**Kick-off: freestanding kitchen baking cabinet**

People who bake every week in kitchens without fitted units want one piece of furniture that stores flour, jars, bread, tins and tools and gives them a surface to work on. We'll make 300 a year and sell at a middle price: cost matters, but it must look and last like good furniture.

**Size**
- Closed: at most 1150 wide, 700 deep and 1850 mm high. At least 150 mm clear beneath, for a mop.
- Work surface 700 to 880 mm up, easily wiped.

**Use**
- The cook can bring the work surface at least 200 mm forward, with things on it, for knee room. Empty, it takes at most 50 N, and it can't come off.
- Jars 200 mm tall go through an opening at least 500 mm wide. Opening it must not sweep the work surface, and takes one hand and at most 20 N, also after years of wear.
- Holds at least 10 kg of flour, filled by someone standing on the floor, and sifts it into a bowl 250 across and 130 mm high inside the cabinet.
- Drawers, one a closed bread store, come out at least 300 mm with 5 kg in them and stop there.
- Cupboard doors open at least 100 degrees.

**Loads**
- 150 N on the front edge of the work surface, fully forward, without tipping.
- 80 N on each upper shelf, 250 N on the shelf in the base.

**Surroundings**
- Steam, wet cloths, flour dust, seasonal swelling of wood. Whatever touches food is washable and free of lead.

**Making**
- We are a small furniture works with joinery, turning, upholstery and finishing. Local firms offer glass, stone, laminates, plastics moulding, sheet metal, wire, pressing, spinning, casting, machining, enamelling and plating.

The designer's answer:

**What has to move, and over what**

The brief asks for three motions in one small space: the work surface comes forward, the jar store opens above it, and flour comes down beside the jars. The loads are modest. I rate the parts above the brief: 200 N on the front edge, 100 N on each upper shelf and 320 N on the base shelf.

I start with the work surface. A hinged front flap would give 200 mm more, but its joint fills with dough and must be cleared before folding. A pull-out board lies lower than the top and leaves two levels. So the whole top slides, and no part of the cabinet may stand on it. The upper case, 315 mm deep, therefore stands on two steel brackets that reach round the ends of the top and screw to the base.

The brackets are 3 mm steel, 310 mm long. The case's side stands 37 mm inboard of the upright web, so even 500 N on one side gives 500 x 37 / (310 x 3² / 6) = 40 MPa. That is low for mild steel.

**A top light enough to pull**

A 20 mm marble slab of this size weighs 35 kg, and at a friction of 0.4 it needs 137 N. Solid wood is lighter but takes up water. I choose a pan of 1 mm steel, drawn 22 mm deep and enamelled, on 6 mm plywood and a maple underframe. Pan 5.6, core 2.5 and wood 3.1 kg make 11.2 kg, or 110 N. Wood on wood would take 110 x 0.4 = 44 N; on nylon tape, at a friction of 0.3, it is 33 N. Drawing gives closed corners, which a folded pan would need welded and ground. It asks for 25 mm corner radii, a 6 mm top edge and holes pierced afterwards.

The top slides on nylon tape, 0.3 mm thick, on the base's side rails and front rail. Two guides inside its end rails, faced with the same tape, engage over about 580 mm when it is in and 370 mm when it is out. Strips under the two bearers, 22 mm deep, meet the base's front rail after 210 mm, and its rear rail on the way back.

Drawn out, the front edge is 249 mm ahead of the base. With 200 N there the top tips on the front rail until its rear edge, 386 mm back, bears up on felt under the brackets. The force is (200 x 249 - 110 x 68) / 386 = 110 N. The gap is 2.2 mm, so the top tilts 0.3 degrees. This also limits the stroke: at 300 mm only 2.5 mm of the top would still lie under the felt.

The strips must hold with the front lifted too. The top then turns on the lower edge of its rear rail until it meets the brackets, 4.2 mm above it if the felt is squashed flat. After 250 mm that would let the strips rise 4.2 x 310 / 50 = 26 mm, and strips 18 mm deep would come over the rail with the front only about 36 mm up. After 210 mm they rise 4.2 x 350 / 90 = 16 mm, and 5 mm of their depth still catches.

**Jars without sweeping the bowls away**

With the top in, 320 mm of it lies ahead of the upper case. A pair of hinged doors on a 598 mm opening would each sweep about 300 mm of that. Sideways sliding doors would clear only half the width, less than the 500 mm asked. A tambour sweeps nothing.

Twenty maple slats and a lead rail are glued to one sheet of cotton canvas. Their tongues run in grooves routed in two plywood cheeks: up, round a 50 mm bend, back under the cupboard floor and down behind. The slats beyond the bends partly balance the rest, and two felt pads on the lead rail add drag. The lead rail's tongues are 65 mm tall, to keep it from cocking. After 250 mm the last slat meets the end of its groove.

**Flour**

A fixed bin filled through the roof means pouring at 1.68 m. I tie the bin to its own wooden front and let both tip forward 25 degrees on a rod. That brings the mouth down to 1.54 m and 160 mm ahead of the case, just behind the front's upper edge at 1.56 m. The rod lies nearly under the weight, so the bin goes over centre and stays open without a stay; rubber buffers stop it. The body holds 17 litres and the hopper 6.5, which at 0.55 kg a litre is 13 kg.

A slide gate under the hopper would let lumps through. Instead flour rests on a bought gauze dome, and a crank sweeps two wire hoops over it. A cap on a 2 degree taper closes the spout. Bin and hopper are 0.5 mm steel, folded, tinned and soldered without lead, with rolled edges where hands go. The sifter cup and cap are spun.

**Base, drawers and doors**

The base is a mortised maple frame on four legs, with plywood panels in grooves. Plywood hardly swells, and the thick members carry the joints. Doors are frame and panel, with a lip that overlaps the opening by 9 mm and 2 mm of play behind it, so seasonal movement neither binds nor shows. They hang on 9.5 mm offset hinges. On three of them, cast brass levers wedge behind sloped keepers and draw the lips tight; a turn button inside holds the fourth.

The two shallow drawers have sides that run on past the back. At 367 mm out, 182 mm of side is still in, and a turn button behind the front rail stops them. The third drawer is a tinned bread box with a sliding lid; a bar under it meets the sill after 370 mm.

The base shelf is welded wire on three 6 x 12 mm bars on edge. If the middle bar takes 5/8 of 320 N, its stress is 200 x 523 / 8 / 144 = 91 MPa.

**Making 300 a year**

At this number the woodwork is sawn, routed and drilled in jigs. Round-ended mortises need no squaring, as they locate the tenons by their corners. Brackets, hinges, keepers and tinware are cut flat and bent, so each has one thickness. Pulls and levers, 1200 and 900 a year, are investment cast. The pan's press tool is the one large tool. Gauze, bushes, buffers, canvas, glide tape, screws, pins and rivets are bought.

**Order of assembly**

The base is glued up first, with runners and guides. The bread drawer is lifted in over its stop before the kicker strips and back close the way. The nylon tape is stuck on and the worktop laid on it, then come the brackets and the felted strips. The upper case is glued, and its face frame dowelled on. Bin, sifter and tambour go in from behind or through the front, then the doors. The case is set on its brackets and screwed down from inside, and its back goes on last.

**Check against the brief**

- Size: met, 1041 x 636 x 1677 mm. Clear beneath: met, 185 mm.
- Work height: met, 797.8 mm; the enamel wipes clean. Forward travel: met, 210 mm, stopped at both ends. Can't come off: met on the drawn sizes; with its front lifted, the brackets hold the top down while the stop strips still catch the rail by 5 mm. Another 1.4 mm of gap would use that up, so the brackets' tolerance and spring have to be worked out before release.
- Top at most 50 N: met by calculation, at a friction of 0.3 that is to be tested: 33 N for a pull at the middle and, right out, 33 / (1 - 0.6 x 140 / 371) = 43 N at the end of the finger groove, 140 mm off centre. Above 0.34 it is missed there. Dry wood, at 0.4, would take 44 / (1 - 0.8 x 140 / 371) = 63 N, and lock if pulled more than about 460 mm off centre; hence the nylon tape on guides and rails.
- Jar opening: met, 595 mm wide and 243 mm high under the raised lead rail; nothing swings.
- Jar store at most 20 N: about 18 N estimated when waxed, to be tested. **Missed with wear**: I expect 22 to 25 N once the wax has gone, so the grooves need rewaxing. Light springs must help to lift the lead rail: 7 N of help leaves 25 - 7 = 18 N, to be tested on worn grooves, but closing will take more. Their kind, place and fixing have to be worked out.
- Flour: met, 13 kg full to the roof or about 12 kg levelled in the tipped bin, poured in over the front's edge at 1.56 m, which is high for a short cook. That flour bridges on the gauze until cranked is to be tested.
- Bowl: met, 288 mm wide and 148 mm high over the sill.
- Drawers: travel met, 367 and 370 mm; 5 kg fully out to be tested.
- Doors: met, 167 degrees or more.
- Tipping: met by estimate. 200 N x 0.254 m = 51 Nm, and the loaded drawers, all out, add about 30, against some 200 Nm restoring; the upper case alone, about 40 kg at 0.42 m behind the front feet, gives 165.
- Shelves: base shelf met by calculation, with 91 MPa in the middle bar, or 182 if its 200 N stands at mid-span, against a yield of 235, and 80 N on each of the four cleat screws, or 80 / (4 x 17) = 1.2 MPa on the maple; upper shelves, 9 and 12 mm plywood, to be tested.
- Free of lead: met for the solder; the tinning, the enamel and the sifter's bronze bushes must be ordered so. Washable: lifting the bin out to wash it is to be tested; the bread box comes out over its 5 mm stop when its front is lifted.
- Surroundings: not shown. Steam and wet cloths on the finish, and flour dust in the tambour's grooves, are to be tested. With 4% more moisture the shallow drawers' sides can swell 93.5 x 0.0035 x 4 = 1.3 mm, of 1.5 mm play, so they need more play or quarter-sawn maple.
- Price: not costed; parts, labour and the pan's press tool have to be, before release.

Three more weak spots remain open. Raised less than 100 to 140 mm, the tambour sinks shut, so the springs must be sized to hold it there too; near the top, where the slats behind balance it, the new springs may lift it by themselves, which is to be tested. A full bin let go near its centre falls shut with about 1.7 J, and has no closing buffer. That can hurt fingers, so a damper must slow it all the way shut; its force has to be worked out, and it must unhook for washing the bin. And enamel, paint and load cut the gap above the top to about 1.5 mm, of which swollen wood may take another 0.5; the least gap has to be worked out with all tolerances, and the felt made thinner if the top can rub.

The tambour's springs, the bin's damper and the shallow drawers' extra play or quarter-sawn sides are not yet in the model that follows. Without them it can't be released.

design.py (build123d, millimetres) builds the pieces and their assembly, and ends with product, the parts list, where each made piece names the folder of its shop programs. Its other words: bodies: what moves as one, the first standing still; joins: how the copies of a body hold; joints: a tree, each at 0 in the pose drawn; stops: copies that meet at the end of a range; followers: pushed along until they touch; order: each copy with the way it comes from, and how far; show: about six seconds of the product at work; carries: the load of its use; yearly: how many are made in a year; spec: the ratings, loads, sizes and flows of such a product. Part 1 of 3:

FILE: design.py
"""Kitchen baking cabinet: base, sliding enamel top, and upper case with tambour, flour bin and sifter."""
from math import cos, degrees, hypot, radians, sqrt, tan

from build123d import *


WIDTH, HALF = 982, 491
PLAY, PLY, GROOVE = 0.2, 6, 8
BASE_JOINT, FACE_JOINT, UNDER_JOINT = (8, 24, 9), (6, 14, 7), (8, 16, 9)  # mortise width, tenon length, shoulder
LIP, OVERLAY, REBATE, EDGE_R = 9.5, 9, 11, 4  # 3/8 in lip, for 3/8 in offset hinges
MEMBER, DOOR_GROOVE = 45, 12
# Screws and dowels: diameter, length
FINE, SHORT, MEDIUM, LONG, BUTTON_SCREW = (2.5, 12), (3, 12), (3, 16), (3, 20), (3, 30)
STOUT, CLEAT_SCREW, TRACK_SCREW, CASE_SCREW, DOWEL = (4, 20), (4, 35), (3, 25), (4, 25), (6, 25)

# ---- Base: x from the middle, y from its face, z from the floor
DEPTH, BASE_LOW, BASE_TOP = 590, 185, 751
POST, LEG, FOOT, TAPER = 50, 40, 30, 120
RAIL_T, RAIL_H, DIVIDER_H, UPRIGHT_W, UPRIGHT_X, UPRIGHT_TENON = 24, 46, 32, 34, 135, 9
SILL, HEAD = BASE_LOW + RAIL_H, BASE_TOP - RAIL_H
RAIL_Z = (BASE_LOW + RAIL_H / 2, BASE_TOP - RAIL_H / 2)
INNER, SIDE_X, SIDE_L = HALF - POST, HALF - RAIL_T / 2, DEPTH - 2 * LEG
BAY_L, BAY_H = UPRIGHT_X + UPRIGHT_W / 2, 95
BAY_W, BAY_X = INNER - BAY_L, (INNER + BAY_L) / 2
DRAWER_Z = (HEAD - BAY_H, HEAD - 2 * BAY_H - DIVIDER_H)
DIVIDER_Z = [z - DIVIDER_H / 2 for z in DRAWER_Z]
DEEP_H = DRAWER_Z[1] - DIVIDER_H - SILL
FLOOR_T, HOUSED, WEB_X = 9, 7, 129  # floor, dust top, base partition and runners lie in grooves
FLOOR_TOP, DUST_Z = SILL - (DIVIDER_H - FLOOR_T) / 2, HEAD + (DIVIDER_H - FLOOR_T) / 2
BED, GUIDE_T, GUIDE_H, SIDE_PLAY = 22, 12, 15, 2  # runners
CLEAT_T, CLEAT_H, CLEAT_Z, CLEAT_END = 18, 30, 470, 12  # wire shelf on cleats
CUPBOARD_R = UPRIGHT_X - UPRIGHT_W / 2
CUPBOARD_W, CUPBOARD_X = CUPBOARD_R + INNER, (CUPBOARD_R - INNER) / 2
ROD_D, ROD_H, WIRE_D, ROD_PITCH, WIRE_PITCH, SHELF_WIRES, ROD_SEAT = 6, 12, 4, 195, 42, 12, 12
SHELF_ROD_L, SHELF_WIRE_L = CUPBOARD_W - 2 * (CLEAT_T - ROD_SEAT) - 2, 2 * ROD_PITCH + ROD_D
RACK_T, RACK_HALF, RACK_OUT, RACK_Z, RACK_WIRES, RACK_PITCH = 1.5, 250, 62, (-140, -60), 9, 56  # door rack
RACK_LEGS, RACK_R, RACK_FOOT, RACK_SCREW_X, BAND_W, RACK_BAR, RACK_FLOOR_Y = (120, 55), 6, 24, 265, 16, (10, 2), (17, 38)

# ---- Drawers, which stop with a third of their length still in; boxes
BOX_W, BOX_H, BOX_L, BOX_T, BOX_BACK, TONGUE, BOTTOM_T, BOTTOM_Z = BAY_W - SIDE_PLAY, BAY_H - 1.5, 400, 12, 15, 6, 4, 8
BOX_SIDE, BUTTON_T, BUTTON_Z, BUTTON_IN = 540, 18, BOX_H - 18, (24.5, 25)
DRAWER_OUT = LIP + BOX_L - BUTTON_T - RAIL_T
BREAD_W, BREAD_H, BREAD_L, BREAD_T, BREAD_RIM, CHANNEL, THUMB = 270, 208, 550, 0.6, 6.5, 1.6, 20
BREAD_OUT, BREAD_STOP, KICKER_T, KICKER_L = 370, (200, 20, 5), 8, 400
BREAD_LID_L = DEPTH - LIP - 1  # the cabinet's back pushes the lid shut as the drawer goes in

# ---- Worktop: from the middle of the underframe's underside
TOP_W, TOP_D, TOP_H, PAN_T, PAN_H, PAN_CORNER, PAN_EDGE, RIM_HOLE = 1018, 635, 46.5, 1, 22, 25, 6, 4
CORE_T, UNDER_W, UNDER_D, UNDER_RAIL = 6, 994, 610, 24
UNDER_H, TOP_Y, STROKE = TOP_H - PAN_T - CORE_T, DEPTH + PLY - TOP_D / 2, 210
END_X, BEARER_X, PACKING, FINGER_GROOVE = (UNDER_W - UNDER_RAIL) / 2, 165, 1.5, (280, 12, 8)
STRIP_W, STRIP_T, STRIP_L = 20, 22, DEPTH - 2 * RAIL_T - STROKE  # stop strips, which still catch with the front lifted
STRIP_Y = DEPTH - RAIL_T - STRIP_L / 2 - TOP_Y
SLIDE_W, SLIDE_H, SLIDE_PLAY, SLIDE_TAPE = 20, 12, 1, 10  # guides on the base, inside the underframe's ends, and the tape's width
SLIDE_X = END_X - UNDER_RAIL / 2 - SLIDE_PLAY
BRACKET_T, BRACKET_R, BRACKET_OUT, BRACKET_L, BRACKET_PITCH, BRACKET_SCREW_Z = 3, 6, 520.5, 310, 95, 721
HOLD_W, HOLD_X, HOLD_SCREW_X, HOLD_HOLE = 44, 470, 456, 5.5
FELT, FELT_X = (16, 290, 2), 478

# ---- Upper case: x from the middle, y from its face, z from its underside
CASE_D, CASE_H, CASE_Z, BOARD, DADO, CORNER_R = 315, 869, 808, 18, 6, 8
CASE_Y, CASE_IN = DEPTH + PLY - CASE_D, CASE_D - PLY
FACE_T, STILE, MULLION, MULLION_X = 19, 27, 42, -155
LOW_SILL, LOW_HEAD, UP_SILL, UP_HEAD = 25, 340, 401, 818
WALL, OPEN = HALF - BOARD, HALF - STILE
FLOUR_R, ROLL_L = MULLION_X - MULLION / 2, MULLION_X + MULLION / 2
FLOUR_X, MID_Z = (FLOUR_R - OPEN) / 2, (LOW_HEAD + UP_SILL) / 2
PARTITION = 2 * FLOUR_X + WALL + BOARD  # its right face
DECK_T, SHELF_T, SHELF_Z, DOWEL_Z, DOWEL_IN = 9, 12, 615, (130, 690), 12
BRACKET_Y, NAMEPLATE_Z, NAMEPLATE_T, NAMEPLATE_PITCH = CASE_Y + CASE_D / 2, 845, 0.5, 46

# ---- Doors: from the middle, on the frame's face, hinges to the left
SMALL_W = FLOUR_R + OPEN + 2 * OVERLAY
UPPER = (SMALL_W, UP_HEAD - UP_SILL + 2 * OVERLAY)
SIFTER = (SMALL_W, LOW_HEAD - LOW_SILL + 2 * OVERLAY)
LOWER = (CUPBOARD_W + 2 * OVERLAY, HEAD - SILL + 2 * OVERLAY)
UP_Z, BIN_REBATE, ASTRAGAL_W = (UP_SILL + UP_HEAD) / 2, 20, 24  # the bin front's deep lower rebate

# ---- Tambour; its tracks, and the slats beyond the bend that balance it
SLATS, PITCH, SLAT_T, SLAT_GAP, SLAT_NOTCH, LEAD_H, LEAD_T, LIFT = 20, 21.7, 6, 0.4, 8, 43, 12, 250
TRACK_T, TRACK_DEEP, TRACK_W, TRACK_R, TRACK_Y, TRACK_Z, TRACK_END = 12, 6, 8, 50, (29, 296), 333, 216
TRACK_HOLES = [(y, z) for y in (70, 255) for z in (70, 320)]
ROLL_X, SHOULDER_L = (WALL + PARTITION) / 2, WALL - PARTITION - 2 * TRACK_T - 3
SLAT_L = WALL - PARTITION - 2 * (TRACK_T - TRACK_DEEP) - 1.5
DRAG, SQUEEZE = (4, 5, 30), 0.8  # soft felt pads on the lead rail, which rub on the cheeks with about 3 N
BACKING_L, BACKING_H = WALL - PARTITION - 2 * (TRACK_T + DRAG[0] - SQUEEZE), LEAD_H - 5
CANVAS_Y, CANVAS_W, CANVAS_T, CANVAS_R, TAPE_T = TRACK_Y[0] + SLAT_T / 2, SHOULDER_L - 20, 0.5, TRACK_R - SLAT_T / 2, 0.3
# Shut, each slat's lean from the upright, and the places (y, z) where the canvas hinges it
SLAT_LEAN = [min(90, max(0, degrees((BOARD + LEAD_H + (i + 1.5) * PITCH - TRACK_Z) / CANVAS_R))) for i in range(SLATS)]
SLAT_AT = [Vector(CANVAS_Y, BOARD + LEAD_H + PITCH)]
for lean in SLAT_LEAN:
    SLAT_AT.append(SLAT_AT[-1] + Vector(0, PITCH).rotate(Axis.Z, -lean))

# ---- Flour bin, from its pivot, and sifter, from the hopper's underside with x to the front
PIVOT_D, PIVOT_Y, PIVOT_Z, TILT, TIN, ROLL_R = 8, 70, 330, 25, 0.5, 1
BIN_W, BIN_FRONT, BIN_LOW, BIN_HIGH, LAP = 250, -40, 165, 465, 12
LID_SLOPE, LID_L, LID_PIVOT, LID_RIM, LID_SWING = 12, 150, (143, 7), 14, 113.5
BIN_REAR, BIN_IN, BIN_EAVES = BIN_FRONT + BIN_W, BIN_W / 2 - TIN, BIN_HIGH - BIN_W * tan(radians(LID_SLOPE))
ARM_T, ARM_SCREW_X, ARM_SCREW_Z, ARM_THROAT, FORK, SPACER_D, SPACER_L = 2, 135.5, (125, 245, 365), 100, (32, 12), 18, 25
PIVOT_L, BUFFER, BUFFER_Z = PARTITION + WALL + 10, (12, 3), 388
HOPPER_Z, HOPPER_BASE, HOPPER_HOLE, STUD_PITCH, FLANGE_R = -24, 116, 106, (56, 140), 82
HOPPER_H = BIN_LOW - HOPPER_Z
SPIN_R, CUP_R, SHAFT_Z, GAUZE_DROP, BUSH = 2, 55, -40, 5.5, (10, 5.5, 15, 1)  # bush: diameter, length, and those of its flange
SPOUT_R, SPOUT_Z, SPOUT_L, SPOUT_TAPER, CAP_ON, CAP_H, CAP_RIM = 32, -100, 22, tan(radians(2)), 12, 23, 5
CUP = [(25, SPOUT_Z - SPOUT_L), (SPOUT_R - SPOUT_L * SPOUT_TAPER, SPOUT_Z - SPOUT_L), (SPOUT_R, SPOUT_Z),
       (CUP_R - TIN / 2, -66), (CUP_R - TIN / 2, -TIN / 2), (FLANGE_R, -TIN / 2)]
# The cap wedges on the spout's self-holding taper; one that is 0.4 large or small only goes on 6 more or less
CAP_Z, CAP_R = SPOUT_Z - SPOUT_L + CAP_ON, SPOUT_R - (SPOUT_L - CAP_ON) * SPOUT_TAPER + TIN - 0.03
CAP = [(0, CAP_Z - CAP_H), (CAP_R - CAP_H * SPOUT_TAPER, CAP_Z - CAP_H), (CAP_R, CAP_Z), (CAP_R + CAP_RIM, CAP_Z)]
CRANK_D, CRANK_R, CRANK_TAIL, CRANK_X, THROW, CRANK_END = 8, 10, 62, 94, 30, 140
BEATER_D, BEATER_R, BEATER_LEG, BEATER_SHIFT, BEATER_ANGLE = 2, 46, 10, 2, 45
GRIP, GRIP_BORE, GRIP_X = (20, 30, 14, 10), 8.5, 107  # diameter, length, neck diameter, neck length

# ---- Hardware
LEAF_T, PIN_D, PIN_L, PIN_X, PIN_Y, CURL, HINGE_IN = 1.5, 3, 35, -3.5, 1.5 - LIP, 295, 65
LEAF_H, LEAF_L, LEAF_R, KNUCKLE, FRAME_LEAF_H, FRAME_LEAF_X, PIN_PLAY = 36, 35, 26, 16, 48, -17.5, 0.3
LEAF_HOLES, FRAME_HOLES = [(15, -10), (15, 10), (26, 0)], [(-12, -19), (-12, 19)]
PLATE_T, KEEPER_T, PLATE_W, PLATE_H, PLATE_EDGE, LEVER_X, HUB_L, WAVE = 2, 1.5, 19, 52, 1.5, -8, 12.8, 0.5
LEVER_H, BAR_D, BAR_L, HANDLE_L, HANDLE_R = PLATE_T + WAVE + (HUB_L + PLAY) / 2, 5, 22, 50, 6
NECK_DEPTH, LATCH_GRIP, WEDGE = 10, PLATE_T + WAVE + HUB_L + PLAY, tan(radians(6))
PLATE_HOLES, OVAL_HOLES, NARROW_HOLES = [(-14.5, -12), (-14.5, 12)], [(14.5, -15), (14.5, 15)], [(9, -20), (9, 20)]
PULL_CENTRES, PAD_T, PULL_H = 76, 3, 26.4  # 3 in centres
KNOB, KNOB_THREAD = (14, 18, 8, 7), (4, 0.7, 8)

SWING = {"base door": 186, "sifter door": 186, "left door": 167, "right door": 186}
LATCHED = {"base door": 36, "sifter door": 36, "right door": 47}

# ---- Places of fasteners
STRIP_PITCH, CORE_PITCH, RIM_PITCH, RIM_DROP, CLEAT_PITCH = 95, 380, 400, 15, 538
BREAD_PITCH, BACK_PITCH, NAIL_PITCH, NAIL_EDGE = (190, 70), (280, 400), 260, 13

X, Y, Z = Vector(1, 0, 0), Vector(0, 1, 0), Vector(0, 0, 1)
SIDES = (-1, 1)
HANGING, STANDING = (Align.CENTER, Align.CENTER, Align.MAX), (Align.CENTER, Align.CENTER, Align.MIN)


# ======== Features
def span(length, middle=0):
    return middle - length / 2, middle + length / 2


def row(count, pitch, middle=0):
    return [middle + (i - (count - 1) / 2) * pitch for i in range(count)]


def mirrored(half):
    return [(-u, v) for u, v in half[::-1]] + half


def facing(way, points):
    """Places of fasteners whose heads face that way."""
    return [Plane(point, z_dir=way).location for point in points]


def within(frames, places):
    return [frame * place for frame in frames for place in places]


def block(x, y, z, mode=Mode.ADD):
    """A box between two limits on each axis."""
    with Locations(tuple((a + b) / 2 for a, b in (x, y, z))):
        Box(*(abs(b - a) for a, b in (x, y, z)), mode=mode)


def cut(x, y, z):
    block(x, y, z, Mode.SUBTRACT)


def drill(places, d, depth):
    with Locations(*places):
        Cylinder(d / 2, depth, align=HANGING, mode=Mode.SUBTRACT)


def pilot(places, screw):
    drill(places, round(0.7 * screw[0], 1), screw[1] + 0.5)


def clearance(places, screw):
    drill(places, screw[0] + 0.3, screw[1])


def countersink(places, screw):
    with Locations(*places):
        CounterSinkHole(screw[0] / 2 + 0.15, screw[0], screw[1], 90)


def mortise(points, way, along, width, joint):
    """Round-ended mortises, whose ends locate the tenon of a member of that width."""
    thick, length, shoulder = joint
    with BuildSketch(*[Plane(point, x_dir=along, z_dir=way) for point in points]) as slots:
        SlotCenterToCenter(width - 2 * shoulder + PLAY - sqrt(thick ** 2 - (thick - PLAY) ** 2), thick)
    extrude(slots.sketch, length + 1, dir=-way, mode=Mode.SUBTRACT)


def tenoned(length, thick, width, joint):
    """A member along x with a tenon at each end."""
    Box(length, thick, width)
    Box(length + 2 * joint[1], joint[0] - PLAY, width - 2 * joint[2])


def bent(plane, points, t, r):
    """The section of a sheet that follows a centre line, with bends of inside radius r."""
    points = [Vector(p) for p in points]
    legs = [(b - a).normalized() for a, b in zip(points, points[1:])]
    with BuildSketch(plane) as section:
        with BuildLine():
            for side in span(t):
                here = points[0] + Z.cross(legs[0]) * side
                for corner, a, b in zip(points[1:], legs, legs[1:]):
                    setback = (r + t / 2) * tan(radians(a.get_angle(b)) / 2)
                    flat = Line(here, corner - a * setback + Z.cross(a) * side)
                    here = corner + b * setback + Z.cross(b) * side
                    TangentArc(flat @ 1, here, tangent=a)
                Line(here, points[-1] + Z.cross(legs[-1]) * side)
            for end in (0, -1):
                Line(*[points[end] + Z.cross(legs[end]) * side for side in span(t)])
        make_face()
    return section.sketch


def curl(planes, r, t, length, angle):
    """Rolled edges about each plane's z, from its x on."""
    for plane in planes:
        with BuildSketch(Plane(plane.origin, x_dir=plane.x_dir, z_dir=-plane.y_dir)) as wall:
            with Locations((r + t / 2, 0)):
                Rectangle(t, length)
        revolve(wall.sketch, Axis(plane.origin, plane.z_dir), angle)


def roll_edge(middle, heading, toward, t, length):
    """A safe edge: the sheet ends at this middle line, and is rolled toward one side."""
    curl([Plane(Vector(middle) + toward * (ROLL_R + t / 2), x_dir=-toward, z_dir=heading.cross(toward))], ROLL_R, t, length, 270)


def board(x, y, z):
    with BuildPart() as part:
        Box(x, y, z)
    return part.part


def rod(d, length):
    with BuildPart() as part:
        Cylinder(d / 2, length)
    return part.part


def wire(d, points, r):
    with BuildPart() as part:
        with BuildLine() as path:
            FilletPolyline(*points, radius=r)
        with BuildSketch(Plane(points[0], z_dir=Vector(points[1]) - Vector(points[0]))):
            Circle(d / 2)
        sweep(path=path.line)
    return part.part


# ======== Places of sub-assemblies and fasteners
CASE, TOP = Pos(0, CASE_Y, CASE_Z), Pos(0, TOP_Y, BASE_TOP + TAPE_T)
TURNED, UPSIDE_DOWN = Rot(0, 0, 180), Rot(0, 180, 0)
BASE_DOOR = Pos(CUPBOARD_X, 0, (SILL + HEAD) / 2)
SIFTER_DOOR = CASE * Pos(FLOUR_X, 0, (LOW_SILL + LOW_HEAD) / 2)
LEFT_DOOR = CASE * Pos(ROLL_L - OVERLAY + SMALL_W / 2, 0, UP_Z)
RIGHT_DOOR = CASE * Pos(-FLOUR_X, 0, UP_Z) * UPSIDE_DOWN
BIN_DOOR, BIN = CASE * Pos(FLOUR_X, 0, UP_Z), CASE * Pos(FLOUR_X, PIVOT_Y, PIVOT_Z)
LID = Pos(0, BIN_FRONT, BIN_HIGH) * Rot(-LID_SLOPE, 0, 0)
HOPPER = BIN * Pos(0, BIN_FRONT + BIN_W / 2, HOPPER_Z) * Rot(0, 0, -90)
SHAFT = HOPPER * Pos(0, 0, SHAFT_Z)
HANDLE = SHAFT * Pos(GRIP_X, 0, -THROW) * Rot(0, 90, 0)
DRAWERS, BREAD = [Pos(BAY_X, 0, z) for z in DRAWER_Z], Pos(BAY_X, LIP, SILL)
FRONTS = [*within(DRAWERS, [Pos(0, 0, BAY_H / 2)]), Pos(BAY_X, 0, SILL + DEEP_H / 2)]
LEAD = CASE * Pos(ROLL_X, CANVAS_Y, BOARD)
SLAT_PLACES = [CASE * Pos(ROLL_X, at.X, at.Y) * Rot(-lean, 0, 0) for at, lean in zip(SLAT_AT, SLAT_LEAN)]
LEAD_PULL = Pos(0, -SLAT_T, (LEAD_H + LOW_SILL - BOARD) / 2)
BUTTON = facing(-Y, [(0, LIP + BOX_L - BUTTON_T, BUTTON_Z)])
DOOR_BUTTON = facing(Y, [(SMALL_W / 2 - BUTTON_IN[0], LIP + BUTTON_T, UPPER[1] / 2 - BUTTON_IN[1])])


def hinges_on(size):
    return [Pos(-size[0] / 2, 0, s * (size[1] / 2 - HINGE_IN)) for s in SIDES]


def on_face(points, height):
    return facing(-Y, [(x, -height, z) for x, z in points])


def seen_from(frame, places):
    return within([frame.inverse()], places)


DOORS = {"base door": (BASE_DOOR, LOWER), "sifter door": (SIFTER_DOOR, SIFTER),
         "left door": (LEFT_DOOR, UPPER), "right door": (RIGHT_DOOR, UPPER)}
HINGES = [place * hinge for place, size in DOORS.values() for hinge in hinges_on(size)]
LATCHES = [place * Pos(size[0] / 2, 0, 0) for name, (place, size) in DOORS.items() if name != "left door"]
LEAF_SCREWS, PLATE_SCREWS = on_face(LEAF_HOLES, LIP + LEAF_T), on_face(PLATE_HOLES, LIP + PLATE_T)
FRAME_SCREWS = within(HINGES, on_face(FRAME_HOLES, LEAF_T))
PAIR_KEEPER = LEFT_DOOR * Pos(SMALL_W / 2, -LIP, 0)
KEEPER_SCREWS = [*within(LATCHES[:1], on_face(NARROW_HOLES, KEEPER_T)), *within([LATCHES[1], PAIR_KEEPER * UPSIDE_DOWN], on_face(OVAL_HOLES, KEEPER_T))]
PULL_SCREWS = on_face([(x, 0) for x in span(PULL_CENTRES)], PAD_T)
KNOB_SCREW = facing(Y, [(0, LIP, (UPPER[1] - MEMBER) / 2)])
CLEATS = [Pos(-INNER, DEPTH / 2, CLEAT_Z), Pos(CUPBOARD_R, DEPTH / 2, CLEAT_Z) * TURNED]
CLEAT_SCREWS = facing(X, [(CLEAT_T, y, -CLEAT_H / 2) for y in span(CLEAT_PITCH)])
RACK_SCREWS = facing(Y, [(s * RACK_SCREW_X, LIP + RACK_T, 0) for s in SIDES])
RACK_BANDS = [Pos(0, 0, z) for z in RACK_Z]
BREAD_SCREWS = facing(Y, [(x, BREAD_T, DEEP_H / 2 + z) for x in span(BREAD_PITCH[0]) for z in span(BREAD_PITCH[1])])
RIM_HOLES = [p for s in SIDES for p in facing(X * s, [(s * TOP_W / 2, y, TOP_H - RIM_DROP) for y in span(RIM_PITCH)])]
RIM_SCREWS = within(RIM_HOLES, [Pos(0, 0, PACKING)])
UNDER_RAILS = [Pos(0, (UNDER_RAIL - UNDER_D) / 2, UNDER_H / 2), Pos(0, (UNDER_D - UNDER_RAIL) / 2, UNDER_H / 2) * TURNED]
UNDER_ENDS = [turn * Pos(END_X, 0, UNDER_H / 2) * Rot(0, 0, 90) for turn in (TURNED, Rot())]
BEARERS = [Pos(s * BEARER_X, 0, UNDER_H / 2) * Rot(0, 0, 90) for s in SIDES]
CORE_SCREWS = facing(Z, [(x, 0, UNDER_H / 2 + CORE_T) for x in row(3, CORE_PITCH)])

STRIPS = [Pos(s * BEARER_X, STRIP_Y, -STRIP_T / 2) for s in SIDES]
STRIP_SCREWS = facing(-Z, [(0, y, -STRIP_T / 2) for y in row(3, STRIP_PITCH)])
BRACKETS = [Pos(0, BRACKET_Y, 0) * turn for turn in (Rot(), TURNED)]
BRACKET_SCREWS = facing(X, [(HALF + BRACKET_T, y, BRACKET_SCREW_Z) for y in row(3, BRACKET_PITCH)])
HOLD_SCREWS = facing(Z, [(HOLD_SCREW_X, y, CASE_Z + BOARD) for y in row(3, BRACKET_PITCH)])
BACK_SCREWS = facing(Y, [(x, CASE_D, z) for x in row(4, BACK_PITCH[0]) for z in span(CASE_H - BOARD, CASE_H / 2)]
                     + [(PARTITION - BOARD / 2, CASE_D, z) for z in span(BACK_PITCH[1], CASE_H / 2)])
DOWELS = facing(-Y, [(x, FACE_T - DOWEL_IN, z) for x in (BOARD / 2 - HALF, PARTITION - BOARD / 2, HALF - BOARD / 2) for z in DOWEL_Z])

TRACK_SCREWS = [facing(X * s, [(x + s * TRACK_T, y, z) for y, z in TRACK_HOLES]) for s, x in ((1, PARTITION), (-1, WALL))]
PIVOT = facing(X, [(PARTITION, PIVOT_Y, PIVOT_Z)])
ARM_SCREWS = [facing(Y, [(s * ARM_SCREW_X, LIP - PIVOT_Y + ARM_T, z) for z in ARM_SCREW_Z]) for s in SIDES]
LID_RIVETS = [LID * p for s in SIDES for p in facing(X * s, [(s * BIN_W / 2, *LID_PIVOT)])]
BUFFERS = facing(-Y, [(FLOUR_X + s * ARM_SCREW_X, FACE_T, BUFFER_Z) for s in SIDES])
STUDS = [Pos(x, y, 2 * TIN) for y in span(STUD_PITCH[1]) for x in span(STUD_PITCH[0])]
BUSHES = [Rot(0, 90 * s, 0) * Pos(0, 0, CUP_R) for s in SIDES]
BEATERS = [Pos(s * BEATER_SHIFT, 0, 0) * Rot(s * BEATER_ANGLE, 0, 0) for s in SIDES]
PLATE_NAILS = on_face([(x, 0) for x in span(NAMEPLATE_PITCH)], NAMEPLATE_T)
NAMEPLATE = CASE * Pos(0, 0, NAMEPLATE_Z)


# ======== Base
def leg(right, rear):
    """From its outer corner on the floor, with x and y running into the base."""
    slim = (LEG - FOOT) / 2
    with BuildPart() as part:
        for plane, wide, mode in ((Plane.XZ, POST, Mode.ADD), (Plane.YZ, LEG, Mode.INTERSECT)):
            with BuildSketch(plane):
                with BuildLine():
                    cove = BASE_LOW - (POST - LEG)
                    Polyline((0, TAPER), (0, BASE_TOP), (wide, BASE_TOP), (wide, BASE_LOW))
                    if wide == POST:
                        TangentArc((LEG, cove), (POST, BASE_LOW), tangent=(0, 1))
                    Line((LEG, cove if wide == POST else BASE_LOW), (LEG, TAPER))
                    TangentArc((0, TAPER), (slim, 0), tangent=(0, -1))
                    TangentArc((LEG, TAPER), (LEG - slim, 0), tangent=(0, -1))
                    Line((slim, 0), (LEG - slim, 0))
                make_face()
            extrude(amount=POST, both=True, mode=mode)
        mortise([(POST, RAIL_T / 2, z) for z in RAIL_Z], X, Z, RAIL_H, BASE_JOINT)
        mortise([(RAIL_T / 2, LEG, z) for z in RAIL_Z], Y, Z, RAIL_H, BASE_JOINT)
        cut(span(PLY + PLAY, RAIL_T / 2), (LEG - GROOVE, LEG), RAIL_Z)
        if right:
            mortise([(POST, RAIL_T / 2, z) for z in DIVIDER_Z], X, Z, DIVIDER_H, BASE_JOINT)
        else:
            pilot(within([Pos(HALF, 0, 0) * CLEATS[0]], CLEAT_SCREWS), CLEAT_SCREW)
        if not right and not rear:
            pilot(within([Pos(HALF, 0, 0)], FRAME_SCREWS[:4]), FINE)
        if right != rear:
            mirror(about=Plane.YZ, mode=Mode.REPLACE)
    return part.part


def make_front_left_leg():
    return leg(right=False, rear=False)


def make_front_right_leg():
    return leg(right=True, rear=False)


def make_rear_left_leg():
    return leg(right=False, rear=True)


def make_rear_right_leg():
    return leg(right=True, rear=True)


def grooved_rail(length, height):
    """Its inner face is grooved for the floor, the dust top or the runners."""
    tenoned(length, RAIL_T, height, BASE_JOINT)
    cut(span(length), (RAIL_T / 2 - HOUSED, RAIL_T / 2), span(FLOOR_T + PLAY, (height - DIVIDER_H) / 2))


def long_rail(hand):
    with BuildPart() as part:
        grooved_rail(2 * INNER, RAIL_H)
        mortise([(hand * UPRIGHT_X, UPRIGHT_TENON - RAIL_T / 2, RAIL_H / 2)], Z, X, UPRIGHT_W, BASE_JOINT)
    return part.part


def make_long_rail():
    return long_rail(1)


def make_opposite_long_rail():
    return long_rail(-1)


def make_divider():
    with BuildPart() as part:
        grooved_rail(BAY_W, DIVIDER_H)
    return part.part


def make_lower_side_rail():
    with BuildPart() as part:
        grooved_rail(SIDE_L, RAIL_H)
        cut(span(SIDE_L), span(PLY + PLAY), (RAIL_H / 2 - GROOVE, RAIL_H / 2))
    return part.part


def make_upper_side_rail():
    with BuildPart() as part:
        tenoned(SIDE_L, RAIL_T, RAIL_H, BASE_JOINT)
        cut(span(SIDE_L), span(PLY + PLAY), (-RAIL_H / 2, GROOVE - RAIL_H / 2))
        holes = [(y, BRACKET_SCREW_Z - RAIL_Z[1]) for y in row(3, BRACKET_PITCH, BRACKET_Y - DEPTH / 2)]
        pilot(on_face(holes, RAIL_T / 2), (STOUT[0], RAIL_T))
    return part.part


def upright(rear):
    with BuildPart() as part:
        block(span(UPRIGHT_W), (0, LEG), (SILL, HEAD))
        block(span(UPRIGHT_W - 2 * BASE_JOINT[2]), span(BASE_JOINT[0] - PLAY, UPRIGHT_TENON), (SILL - BASE_JOINT[1], HEAD + BASE_JOINT[1]))
        mortise([(UPRIGHT_W / 2, RAIL_T / 2, z) for z in DIVIDER_Z], X, Z, DIVIDER_H, BASE_JOINT)
        cut(span(PLY + PLAY, WEB_X - UPRIGHT_X), (LEG - GROOVE, LEG), (SILL, HEAD))
        pilot(within([Pos(-UPRIGHT_X, 0, 0) * CLEATS[1]], CLEAT_SCREWS), CLEAT_SCREW)
        if rear:
            mirror(about=Plane.XZ, mode=Mode.REPLACE)
        else:
            pilot(within([Pos(-UPRIGHT_X, 0, 0)], KEEPER_SCREWS[:2]), FINE)
    return part.part


def make_front_upright():
    return upright(rear=False)


def make_rear_upright():
    return upright(rear=True)


def make_side_panel():
    return board(PLY, SIDE_L + 2 * GROOVE - 1, HEAD - SILL + 2 * GROOVE - 1)


def make_base_back():
    return board(WIDTH - 2 * PLY, PLY, BASE_TOP - BASE_LOW)


def make_base_partition():
    return board(PLY, SIDE_L + 2 * GROOVE - 1, DUST_Z - FLOOR_TOP - 1)


def deck(width):
    """Notched round the legs, and housed in the long rails."""
    with BuildPart() as part:
        with BuildSketch() as plan:
            Rectangle(width - 1, SIDE_L - 2)
            Rectangle(2 * INNER - 2, DEPTH - 2 * (RAIL_T - HOUSED) - 1)
            fillet(plan.vertices().sort_by_distance((0, 0, 0))[:4], 3)
        extrude(amount=-FLOOR_T)
    return part.part


def make_base_floor():
    return deck(WIDTH - 2 * (RAIL_T - HOUSED))


def make_dust_top():
    return deck(WIDTH - 2 * RAIL_T)


def make_top_guide():
    """Rebated over the side rail and notched over the legs, it guides the worktop along the base's whole depth."""
    with BuildPart() as part:
        block((SLIDE_X - SLIDE_W, SLIDE_X), span(DEPTH - 4), (BASE_TOP, BASE_TOP + SLIDE_H))
        block((SLIDE_X - SLIDE_W, HALF - RAIL_T), span(SIDE_L - 1), (DUST_Z + FLOOR_T, BASE_TOP))
    return part.part


def make_slide_tape():
    """On the rails it carries the worktop, and on the guides it keeps it from binding."""
    return board(SLIDE_TAPE, DEPTH - 4, TAPE_T)


def make_runner():
    """From the top of its bed, beside the drawer."""
    length = DEPTH - 2 * RAIL_T
    with BuildPart() as part:
        block((-BED, 0), span(length), (-DIVIDER_H, 0))
        block((-BED, 0), span(length + 2 * HOUSED - 1), span(FLOOR_T, -DIVIDER_H / 2))
        block((0, GUIDE_T), span(SIDE_L - 1), (-DIVIDER_H, GUIDE_H))
    return part.part


def make_kicker():
    return board(BED, DEPTH - 2 * RAIL_T - 1, DUST_Z - HEAD)


def make_kicker_strip():
    """It bears on the bread box's channel, and starts far enough back for the box to be lifted over its stop."""
    return board(BED, KICKER_L, KICKER_T)


def make_floor_runner():
    with BuildPart() as part:
        block((-BED, GUIDE_T), span(SIDE_L - 1), (FLOOR_TOP - SILL, GUIDE_H))
        cut((-BED, 0), span(SIDE_L), (0, GUIDE_H))
    return part.part


def make_cleat():
    with BuildPart() as part:
        block((0, CLEAT_T), span(DEPTH - 2 * CLEAT_END), (-CLEAT_H, 0))
        with BuildSketch():
            with Locations(*[(CLEAT_T, y) for y in row(3, ROD_PITCH)]):
                RectangleRounded(2 * ROD_SEAT + 4, ROD_D + 0.5, 3)
        extrude(amount=1 - ROD_H, mode=Mode.SUBTRACT)
        countersink(CLEAT_SCREWS, CLEAT_SCREW)
    return part.part


def make_shelf_rod():
    """Flat bar on edge."""
    return board(ROD_H, ROD_D, SHELF_ROD_L)


def make_shelf_wire():
    return rod(WIRE_D, SHELF_WIRE_L)


def make_rack_band():
    half = [(RACK_HALF, RACK_OUT), (RACK_HALF, LIP + RACK_T / 2), (RACK_HALF + RACK_FOOT, LIP + RACK_T / 2)]
    with BuildPart() as part:
        extrude(bent(Plane.XY, mirrored(half), RACK_T, RACK_T), BAND_W / 2, both=True)
        clearance(RACK_SCREWS, SHORT)
    return part.part


def make_rack_wire():
    return wire(WIRE_D, [(0, 0, 0), (0, 0, -RACK_LEGS[0]), (0, -RACK_LEGS[1], -RACK_LEGS[0])], RACK_R)


def make_rack_floor_bar():
    return board(2 * RACK_HALF - 10, *RACK_BAR)


# ======== Doors
def door_member(size, member, foot=REBATE):
    """The left or right stile, or top or bottom rail, of a lipped frame with stub tenons in the panel's groove."""
    w, h = size
    inner_w, inner_h = w - 2 * MEMBER, h - 2 * MEMBER
    with BuildPart() as part:
        block(span(w), (-LIP, 0), span(h))
        block(span(w - 2 * REBATE), (0, LIP), (foot - h / 2, h / 2 - REBATE))
        cut(span(inner_w), span(2 * LIP), span(inner_h))
        fillet(part.edges().group_by(Axis.Y)[0], EDGE_R)
        s = -1 if member in ("left", "bottom") else 1
        if member in ("left", "right"):
            block((s * inner_w / 2, s * w), span(w), span(h), Mode.INTERSECT)
            cut(span(inner_w + 2 * DOOR_GROOVE), span(PLY + PLAY), span(h))
        else:
            block(span(inner_w + 2 * DOOR_GROOVE), span(w), (s * inner_h / 2, s * h), Mode.INTERSECT)
            for end in SIDES:
                for cheek in SIDES:
                    cut((end * inner_w / 2, end * w), (cheek * PLY / 2, cheek * LIP), span(h))
            cut(span(w), span(PLY + PLAY), span(inner_h + 2 * DOOR_GROOVE))
    return part.part


def hinge_stile(size):
    with BuildPart() as part:
        add(door_member(size, "left"))
        pilot(within(hinges_on(size), LEAF_SCREWS), FINE)
        if size == LOWER:
            pilot(within(RACK_BANDS, RACK_SCREWS), SHORT)
    return part.part


def latch_stile(size):
    with BuildPart() as part:
        add(door_member(size, "right"))
        pilot(within([Pos(size[0] / 2, 0, 0)], PLATE_SCREWS), FINE)
        drill(on_face([(size[0] / 2 + LEVER_X, 0)], LIP), 7.5, 2.7)  # room for the rivet's head
        if size == LOWER:
            pilot(within(RACK_BANDS, RACK_SCREWS), SHORT)
    return part.part


def door_panel(size):
    w, h = (s - 2 * (MEMBER - DOOR_GROOVE) - 1 for s in size)
    return board(w, PLY, h)


def make_base_hinge_stile():
    return hinge_stile(LOWER)


def make_base_latch_stile():
    return latch_stile(LOWER)


def make_base_door_rail():
    return door_member(LOWER, "top")


def make_base_door_panel():
    return door_panel(LOWER)


def make_sifter_hinge_stile():
    return hinge_stile(SIFTER)


def make_sifter_latch_stile():
    return latch_stile(SIFTER)


def make_sifter_door_panel():
    return door_panel(SIFTER)


def make_upper_hinge_stile():
    return hinge_stile(UPPER)


def make_upper_latch_stile():
    return latch_stile(UPPER)


def make_keeper_stile():
    with BuildPart() as part:
        add(door_member(UPPER, "right"))
        pilot(seen_from(LEFT_DOOR, KEEPER_SCREWS[4:]), FINE)
        pilot(DOOR_BUTTON, BUTTON_SCREW)
    return part.part


def make_astragal():
    """In the left door's rebate, it closes the joint of the pair from behind."""
    return board(ASTRAGAL_W, LIP, UPPER[1] - 2 * REBATE)


def make_door_rail():
    return door_member(UPPER, "top")


def make_upper_door_panel():
    return door_panel(UPPER)


def bin_stile(member, screws):
    with BuildPart() as part:
        add(door_member(UPPER, member, BIN_REBATE))
        pilot(seen_from(BIN_DOOR, within([BIN], screws)), SHORT)
    return part.part


def make_left_bin_stile():
    return bin_stile("left", ARM_SCREWS[0])


def make_right_bin_stile():
    return bin_stile("right", ARM_SCREWS[1])


def make_top_bin_rail():
    with BuildPart() as part:
        add(door_member(UPPER, "top"))
        drill(KNOB_SCREW, 4.5, 2 * LIP)
    return part.part


def make_bottom_bin_rail():
    return door_member(UPPER, "bottom", BIN_REBATE)


# ======== Drawers
def lipped_front(opening, play):
    with BuildPart() as part:
        block(span(BAY_W + 2 * OVERLAY), (-LIP, 0), span(opening + 2 * OVERLAY))
        fillet(part.edges().group_by(Axis.Y)[0], EDGE_R)
        block(span(BOX_W), (0, LIP), span(opening - play))
        pilot(within([Pos(0, -LIP, 0)], PULL_SCREWS), MEDIUM)
    return part.part


def bottom_groove(x, y, low=0):
    cut(x, y, (low + BOTTOM_Z, low + BOTTOM_Z + BOTTOM_T + PLAY))


def make_drawer_front():
    inside, y = BOX_W / 2 - BOX_T, (LIP - TONGUE, LIP)
    with BuildPart() as part:
        add(lipped_front(BAY_H, 2))
        for s in SIDES:
            cut((s * inside, s * (inside + TONGUE)), y, span(BAY_H))
        bottom_groove(span(2 * inside), y, -BAY_H / 2)
    return part.part


def make_deep_front():
    with BuildPart() as part:
        add(lipped_front(DEEP_H, 4))
        pilot(seen_from(FRONTS[2], within([BREAD], BREAD_SCREWS)), SHORT)
    return part.part


def drawer_side(s):
    """It runs on past the back, which is housed in it."""
    with BuildPart() as part:
        block((0, s * BOX_T), (0, BOX_SIDE), (0, BOX_H))
        block((0, s * (TONGUE - PLAY)), (PLAY - TONGUE, 0), (0, BOX_H))
        cut((0, s * TONGUE), (BOX_L, BOX_L + BOX_BACK + PLAY), (0, BOX_H))
        bottom_groove((0, s * TONGUE), span(2 * BOX_SIDE))
    return part.part


def make_drawer_side():
    return drawer_side(1)


def make_opposite_drawer_side():
    return drawer_side(-1)


def make_drawer_back():
    with BuildPart() as part:
        block(span(BOX_W - 2 * (BOX_T - TONGUE + PLAY)), (0, BOX_BACK), (0, BOX_H))
        bottom_groove(span(BOX_W), (0, TONGUE))
        pilot(within([Pos(0, -LIP - BOX_L, 0)], BUTTON), BUTTON_SCREW)
    return part.part


def make_drawer_bottom():
    return board(BOX_W - 2 * (BOX_T - TONGUE) - 1, BOX_L + 2 * TONGUE - 1, BOTTOM_T)


def make_turn_button():
    """Its blade turns behind a rail."""
    with BuildPart() as part:
        with BuildSketch():
            SlotCenterPoint((0, 9), (0, 20), 16)
        extrude(amount=-BUTTON_T)
        cut(span(16), (10, 30), (-BUTTON_T, REBATE - 1 - BUTTON_T))
        clearance([Pos()], BUTTON_SCREW)
    return part.part

def make_bread_box():
    """Its rims are hemmed back into channels, in which the lid slides."""
    t, rim = BREAD_T, BREAD_W / 2 + BREAD_RIM
    half = [(BREAD_W / 2 - t / 2, t / 2), (BREAD_W / 2 - t / 2, BREAD_H - t / 2), (rim, BREAD_H - t / 2)]
    with BuildPart() as part:
        extrude(bent(Plane.XZ, mirrored(half), t, t), BREAD_L, dir=Y)
        for s in SIDES:
            curl([Plane((s * rim, BREAD_L / 2, BREAD_H + CHANNEL / 2), x_dir=-Z, z_dir=Y * -s)], CHANNEL / 2, t, BREAD_L, 180)
            block((s * rim, s * (rim - 5)), (0, BREAD_L), (BREAD_H + CHANNEL, BREAD_H + CHANNEL + t))
    return part.part


def make_bread_box_end():
    """Its rolled ledge closes the thumb room ahead of the lid. The rear one's screw holes air the box."""
    t, x, top = BREAD_T, BREAD_W / 2 - 1.5 * BREAD_T, BREAD_H - BREAD_T
    with BuildPart() as part:
        extrude(bent(Plane.XY.offset(4), [(-x, LAP), (-x, t / 2), (x, t / 2), (x, LAP)], t, t), BREAD_H - 8, dir=Z)
        extrude(bent(Plane.YZ, [(THUMB + 5, top), (t / 2, top), (t / 2, 1.5 * t), (LAP, 1.5 * t)], t, t), x - 1.5, both=True)
        roll_edge((0, THUMB + 5, top), Y, -Z, t, 2 * (x - 1.5))
        clearance(BREAD_SCREWS, SHORT)
    return part.part


def make_bread_box_lid():
    """Between two ears that meet the drawer's front, its edge stands up, rolled, with room for the thumb ahead of it."""
    t, high, wide = BREAD_T, 8, BAY_W - 2 * BED - 9
    with BuildPart() as part:
        with BuildSketch() as plan:
            Rectangle(BREAD_W + 2 * BREAD_RIM - 1, BREAD_LID_L, align=(Align.CENTER, Align.MIN))
            Rectangle(wide + 2, 2 * (THUMB + 3), mode=Mode.SUBTRACT)
            fillet([v for v in plan.vertices() if abs(v.Y - THUMB) > 5], 2)
        extrude(amount=t)
        extrude(bent(Plane.YZ, [(2 * THUMB, t / 2), (THUMB, t / 2), (THUMB, high)], t, t), wide / 2, both=True)
        roll_edge((0, THUMB, high), Z, Y, t, wide)
    return part.part


def make_bread_box_stop():
    """Under the box, it meets the sill; with the drawer's front lifted it passes over."""
    return board(*BREAD_STOP)


# ======== Worktop
def slab(inset, edge, low):
    with BuildPart() as part:
        with BuildSketch(Plane.XY.offset(low)):
            RectangleRounded(TOP_W - 2 * inset, TOP_D - 2 * inset, PAN_CORNER - inset)
        extrude(amount=TOP_H - min(inset, PAN_T) - low)
        fillet(part.edges().group_by(Axis.Z)[-1], edge)
    return part.part

def make_pan():
    with BuildPart() as part:
        add(slab(0, PAN_EDGE, TOP_H - PAN_H))
        add(slab(PAN_T, PAN_EDGE - PAN_T, 0), mode=Mode.SUBTRACT)
        drill(RIM_HOLES, RIM_HOLE, 2 * PAN_T)
    return part.part


def make_top_core():
    """Backs the pan, well clear of its rim."""
    with BuildPart() as part:
        block(span(UNDER_W), span(UNDER_D), (UNDER_H, UNDER_H + CORE_T))
        countersink(within(UNDER_RAILS, CORE_SCREWS), LONG)
    return part.part


def mortised_rail():
    Box(UNDER_W, UNDER_RAIL, UNDER_H)
    mortise([(s * x, UNDER_RAIL / 2, 0) for s in SIDES for x in (BEARER_X, END_X)], Y, Z, UNDER_H, UNDER_JOINT)
    pilot(CORE_SCREWS, LONG)


def make_underframe_rail():
    """The front one has a rounded lower edge, and a groove behind it for the fingers."""
    with BuildPart() as part:
        mortised_rail()
        fillet(part.edges().filter_by(Axis.X).group_by(Axis.Z)[0].sort_by(Axis.Y)[0], EDGE_R)
        with BuildSketch(Plane.XY.offset(-UNDER_H / 2)):
            SlotOverall(*FINGER_GROOVE[:2])
        extrude(amount=FINGER_GROOVE[2], mode=Mode.SUBTRACT)
    return part.part


def make_rear_underframe_rail():
    with BuildPart() as part:
        mortised_rail()
        for s in SIDES:
            cut(span(SLIDE_W + 2 * SLIDE_PLAY, s * (SLIDE_X - SLIDE_W / 2)), span(UNDER_RAIL), span(2 * (SLIDE_H + SLIDE_PLAY), -UNDER_H / 2))
    return part.part


def make_underframe_end():
    """Its head reaches out inside the pan, to the packing washers of the rim screws."""
    length = UNDER_D - 2 * UNDER_RAIL
    with BuildPart() as part:
        tenoned(length, UNDER_RAIL, UNDER_H, UNDER_JOINT)
        block(span(length), (END_X - TOP_W / 2 + PAN_T + PACKING, 0), (TOP_H - PAN_H + 0.5 - UNDER_H / 2, UNDER_H / 2))
        pilot(seen_from(UNDER_ENDS[1], RIM_SCREWS[2:]), LONG)
    return part.part


def make_bearer():
    with BuildPart() as part:
        tenoned(UNDER_D - 2 * UNDER_RAIL, UNDER_RAIL, UNDER_H, UNDER_JOINT)
        pilot(seen_from(BEARERS[0], within(STRIPS[:1], STRIP_SCREWS)), CLEAT_SCREW)
    return part.part


def make_stop_strip():
    with BuildPart() as part:
        Box(STRIP_W, STRIP_L, STRIP_T)
        countersink(STRIP_SCREWS, CLEAT_SCREW)
    return part.part


def make_bracket():
    """The upper case stands on its top flange."""
    t = BRACKET_T
    top, low, out, side = CASE_Z - t / 2, BASE_TOP - 5, BRACKET_OUT - t / 2, HALF + t / 2
    with BuildPart() as part:
        line = [(HOLD_X - HOLD_W / 2, top), (out, top), (out, low), (side, low), (side, BRACKET_SCREW_Z - 14)]
        extrude(bent(Plane.XZ, line, t, BRACKET_R), BRACKET_L / 2, both=True)
        clearance(BRACKET_SCREWS, STOUT)
        drill(HOLD_SCREWS, HOLD_HOLE, CASE_SCREW[1])
    return part.part


def make_hold_down_strip(tapped=True):
    """Tapped, it is the nut of the screws that hold the upper case."""
    with BuildPart() as part:
        with BuildSketch(Plane.XY.offset(CASE_Z - BRACKET_T)):
            with Locations((HOLD_X, 0)):
                RectangleRounded(HOLD_W, BRACKET_L, 3)
        extrude(amount=-BRACKET_T)
        if tapped:
            drill(HOLD_SCREWS, *CASE_SCREW)
    return part.part


def make_felt_strip():
    """Under the hold-down strip, it takes the enamel's rear edge when the drawn-out top is loaded."""
    return board(*FELT)


# ======== Upper case, drawn in its own axes
def shelf_housings(x):
    cut(x, (0, CASE_D), (UP_SILL - DECK_T, UP_SILL + PLAY))
    cut(x, (0, CASE_D), (SHELF_Z - SHELF_T, SHELF_Z + PLAY))


def case_side(s):
    with BuildPart() as part:
        block((s * WALL, s * HALF), (FACE_T, CASE_D), (0, CASE_H))
        fillet(part.edges().filter_by(Axis.Y).group_by(Axis.Z)[-1].sort_by(Axis((0, 0, 0), X * s))[-1], CORNER_R)
        rebate = (s * WALL, s * (WALL + BOARD / 2))
        for y, z in (((0, CASE_D), (0, BOARD)), ((0, CASE_D), (CASE_H - BOARD, CASE_H)), ((CASE_IN, CASE_D), (0, CASE_H))):
            cut(rebate, y, z)
        drill(DOWELS, DOWEL[0], DOWEL[1] + 1)
        if s > 0:
            shelf_housings((WALL, WALL + DADO))
            pilot(TRACK_SCREWS[1], TRACK_SCREW)
        else:
            drill(PIVOT, PIVOT_D, PIVOT_L)
    return part.part


def make_left_side():
    return case_side(-1)


def make_right_side():
    return case_side(1)


def make_partition():
    with BuildPart() as part:
        block((PARTITION - BOARD, PARTITION), (FACE_T, CASE_IN), (BOARD - DADO, CASE_H - BOARD + DADO))
        shelf_housings((PARTITION - DADO, PARTITION))
        drill(DOWELS, DOWEL[0], DOWEL[1] + 1)
        drill(PIVOT, PIVOT_D, PIVOT_L)
        pilot(TRACK_SCREWS[0], TRACK_SCREW)
        pilot(BACK_SCREWS, LONG)
    return part.part


def case_board(z, housing):
    with BuildPart() as part:
        block(span(WIDTH - BOARD), (FACE_T, CASE_IN), z)
        cut(span(BOARD + PLAY, PARTITION - BOARD / 2), (0, CASE_D), housing)
        pilot(BACK_SCREWS, LONG)
        if z[0] == 0:
            drill(seen_from(CASE, within(BRACKETS, HOLD_SCREWS)), HOLD_HOLE, BOARD)
    return part.part


def make_case_floor():
    return case_board((0, BOARD), (BOARD - DADO, BOARD))


def make_case_top():
    return case_board((CASE_H - BOARD, CASE_H), (CASE_H - BOARD, CASE_H - BOARD + DADO))


def make_cupboard_floor():
    return board(WALL - PARTITION + 2 * DADO, CASE_IN - FACE_T, DECK_T)


def make_cupboard_shelf():
    return board(WALL - PARTITION + 2 * DADO, CASE_IN - FACE_T, SHELF_T)


def make_case_back():
    with BuildPart() as part:
        block(span(WIDTH - BOARD - 2 * PLAY), (CASE_IN, CASE_D), (0, CASE_H))
        countersink(BACK_SCREWS, LONG)
    return part.part


def face_stile(s):
    with BuildPart() as part:
        block((s * OPEN, s * HALF), (0, FACE_T), (0, CASE_H))
        fillet(part.edges().filter_by(Axis.Y).group_by(Axis.Z)[-1].sort_by(Axis((0, 0, 0), X * s))[-1], CORNER_R)
        for low, high in ((0, LOW_SILL), (LOW_HEAD, UP_SILL), (UP_HEAD, CASE_H)):
            mortise([(s * OPEN, FACE_T / 2, (low + high) / 2)], X * -s, Z, high - low, FACE_JOINT)
        drill(DOWELS, DOWEL[0], DOWEL[1] + 1)
        pilot(seen_from(CASE, FRAME_SCREWS), FINE)
    return part.part


def make_left_face_stile():
    return face_stile(-1)


def make_right_face_stile():
    return face_stile(1)


def make_face_upright():
    with BuildPart() as part:
        block(span(MULLION, MULLION_X), (0, FACE_T), (LOW_SILL, UP_HEAD))
        block(span(MULLION - 2 * FACE_JOINT[2], MULLION_X), span(FACE_JOINT[0] - PLAY, FACE_T / 2), (LOW_SILL - FACE_JOINT[1], UP_HEAD + FACE_JOINT[1]))
        for x, way in ((FLOUR_R, -X), (ROLL_L, X)):
            mortise([(x, FACE_T / 2, MID_Z)], way, Z, UP_SILL - LOW_HEAD, FACE_JOINT)
        drill(DOWELS, DOWEL[0], DOWEL[1] + 1)
        pilot(seen_from(CASE, FRAME_SCREWS + KEEPER_SCREWS), FINE)
    return part.part


def face_rail(length, height, mortised=0):
    with BuildPart() as part:
        tenoned(length, FACE_T, height, FACE_JOINT)
        if mortised:
            mortise([(MULLION_X, 0, mortised * height / 2)], Z * mortised, X, MULLION, FACE_JOINT)
    return part.part


def make_top_face_rail():
    return face_rail(2 * OPEN, CASE_H - UP_HEAD, -1)


def make_bottom_face_rail():
    return face_rail(2 * OPEN, LOW_SILL, 1)


def make_flour_bay_rail():
    return face_rail(FLOUR_R + OPEN, UP_SILL - LOW_HEAD)


def make_tambour_rail():
    return face_rail(OPEN - ROLL_L, UP_SILL - LOW_HEAD)


# ======== Tambour
def track(s, wall):
    """A cheek that is screwed to the wall. Its groove runs up, back and down again, and ends as the stop."""
    top, face = TRACK_Z + TRACK_R, wall + s * TRACK_T
    with BuildPart() as part:
        block((wall, face), (FACE_T, CASE_IN), (BOARD, UP_SILL - DECK_T - 0.5))
        with BuildSketch(Plane.YZ.offset(face)):
            with BuildLine():
                FilletPolyline((TRACK_Y[0], 0), (TRACK_Y[0], top), (TRACK_Y[1], top), (TRACK_Y[1], TRACK_END + TRACK_W / 2), radius=TRACK_R)
                offset(amount=TRACK_W / 2)
            make_face()
        extrude(amount=TRACK_DEEP, dir=X * -s, mode=Mode.SUBTRACT)
        countersink(TRACK_SCREWS[s < 0], TRACK_SCREW)
    return part.part


def make_left_track():
    return track(1, PARTITION)


def make_right_track():
    return track(-1, WALL)


def make_slat():
    """From the middle of its lower back edge, where the canvas hinges it; its short tongues pass the bends."""
    with BuildPart() as part:
        block(span(SLAT_L), (-SLAT_T, 0), (SLAT_GAP / 2, PITCH - SLAT_GAP / 2))
        fillet(part.edges().filter_by(Axis.X).group_by(Axis.Y)[0], 3)
        for s in SIDES:
            cut((s * SHOULDER_L / 2, s * SLAT_L), (-SLAT_T, 0), (0, SLAT_NOTCH))
    return part.part


def make_lead_rail():
    """It includes the first slat, so that its tongues are long and don't cock; it is thickened behind, to keep the pull near the track."""
    with BuildPart() as part:
        block(span(SLAT_L), (-SLAT_T, 0), (0, LEAD_H + PITCH - SLAT_GAP / 2))
        fillet(part.edges().filter_by(Axis.X).group_by(Axis.Y)[0], 3)
        cut(span(SLAT_L), (-SLAT_T, 2 - SLAT_T), span(3, LEAD_H))
        block(span(BACKING_L), (0, LEAD_T - SLAT_T), (0, BACKING_H))
        pilot(within([LEAD_PULL], PULL_SCREWS), SHORT)
    return part.part


def make_drag_pad():
    return board(*DRAG)


def make_canvas():
    # One uncut sheet is glued to the backs of the lead rail and all the slats; it is drawn slat by slat, edge to edge
    with BuildPart() as part:
        block(span(CANVAS_W), (0, CANVAS_T), (0, PITCH))
    return part.part


def make_glide_tape():
    """On the groove's outer wall, against which the slats are pushed when the tambour is lifted."""
    out = (TRACK_W - TAPE_T) / 2
    front, rear, top = TRACK_Y[0] - out, TRACK_Y[1] + out, TRACK_Z + TRACK_R + out
    with BuildPart() as part:
        line = [(front, BOARD), (front, top), (rear, top), (rear, TRACK_END + TRACK_W / 2)]
        extrude(bent(Plane.YZ, line, TAPE_T, TRACK_R + TRACK_W / 2 - TAPE_T), TRACK_DEEP / 2, both=True)
    return part.part
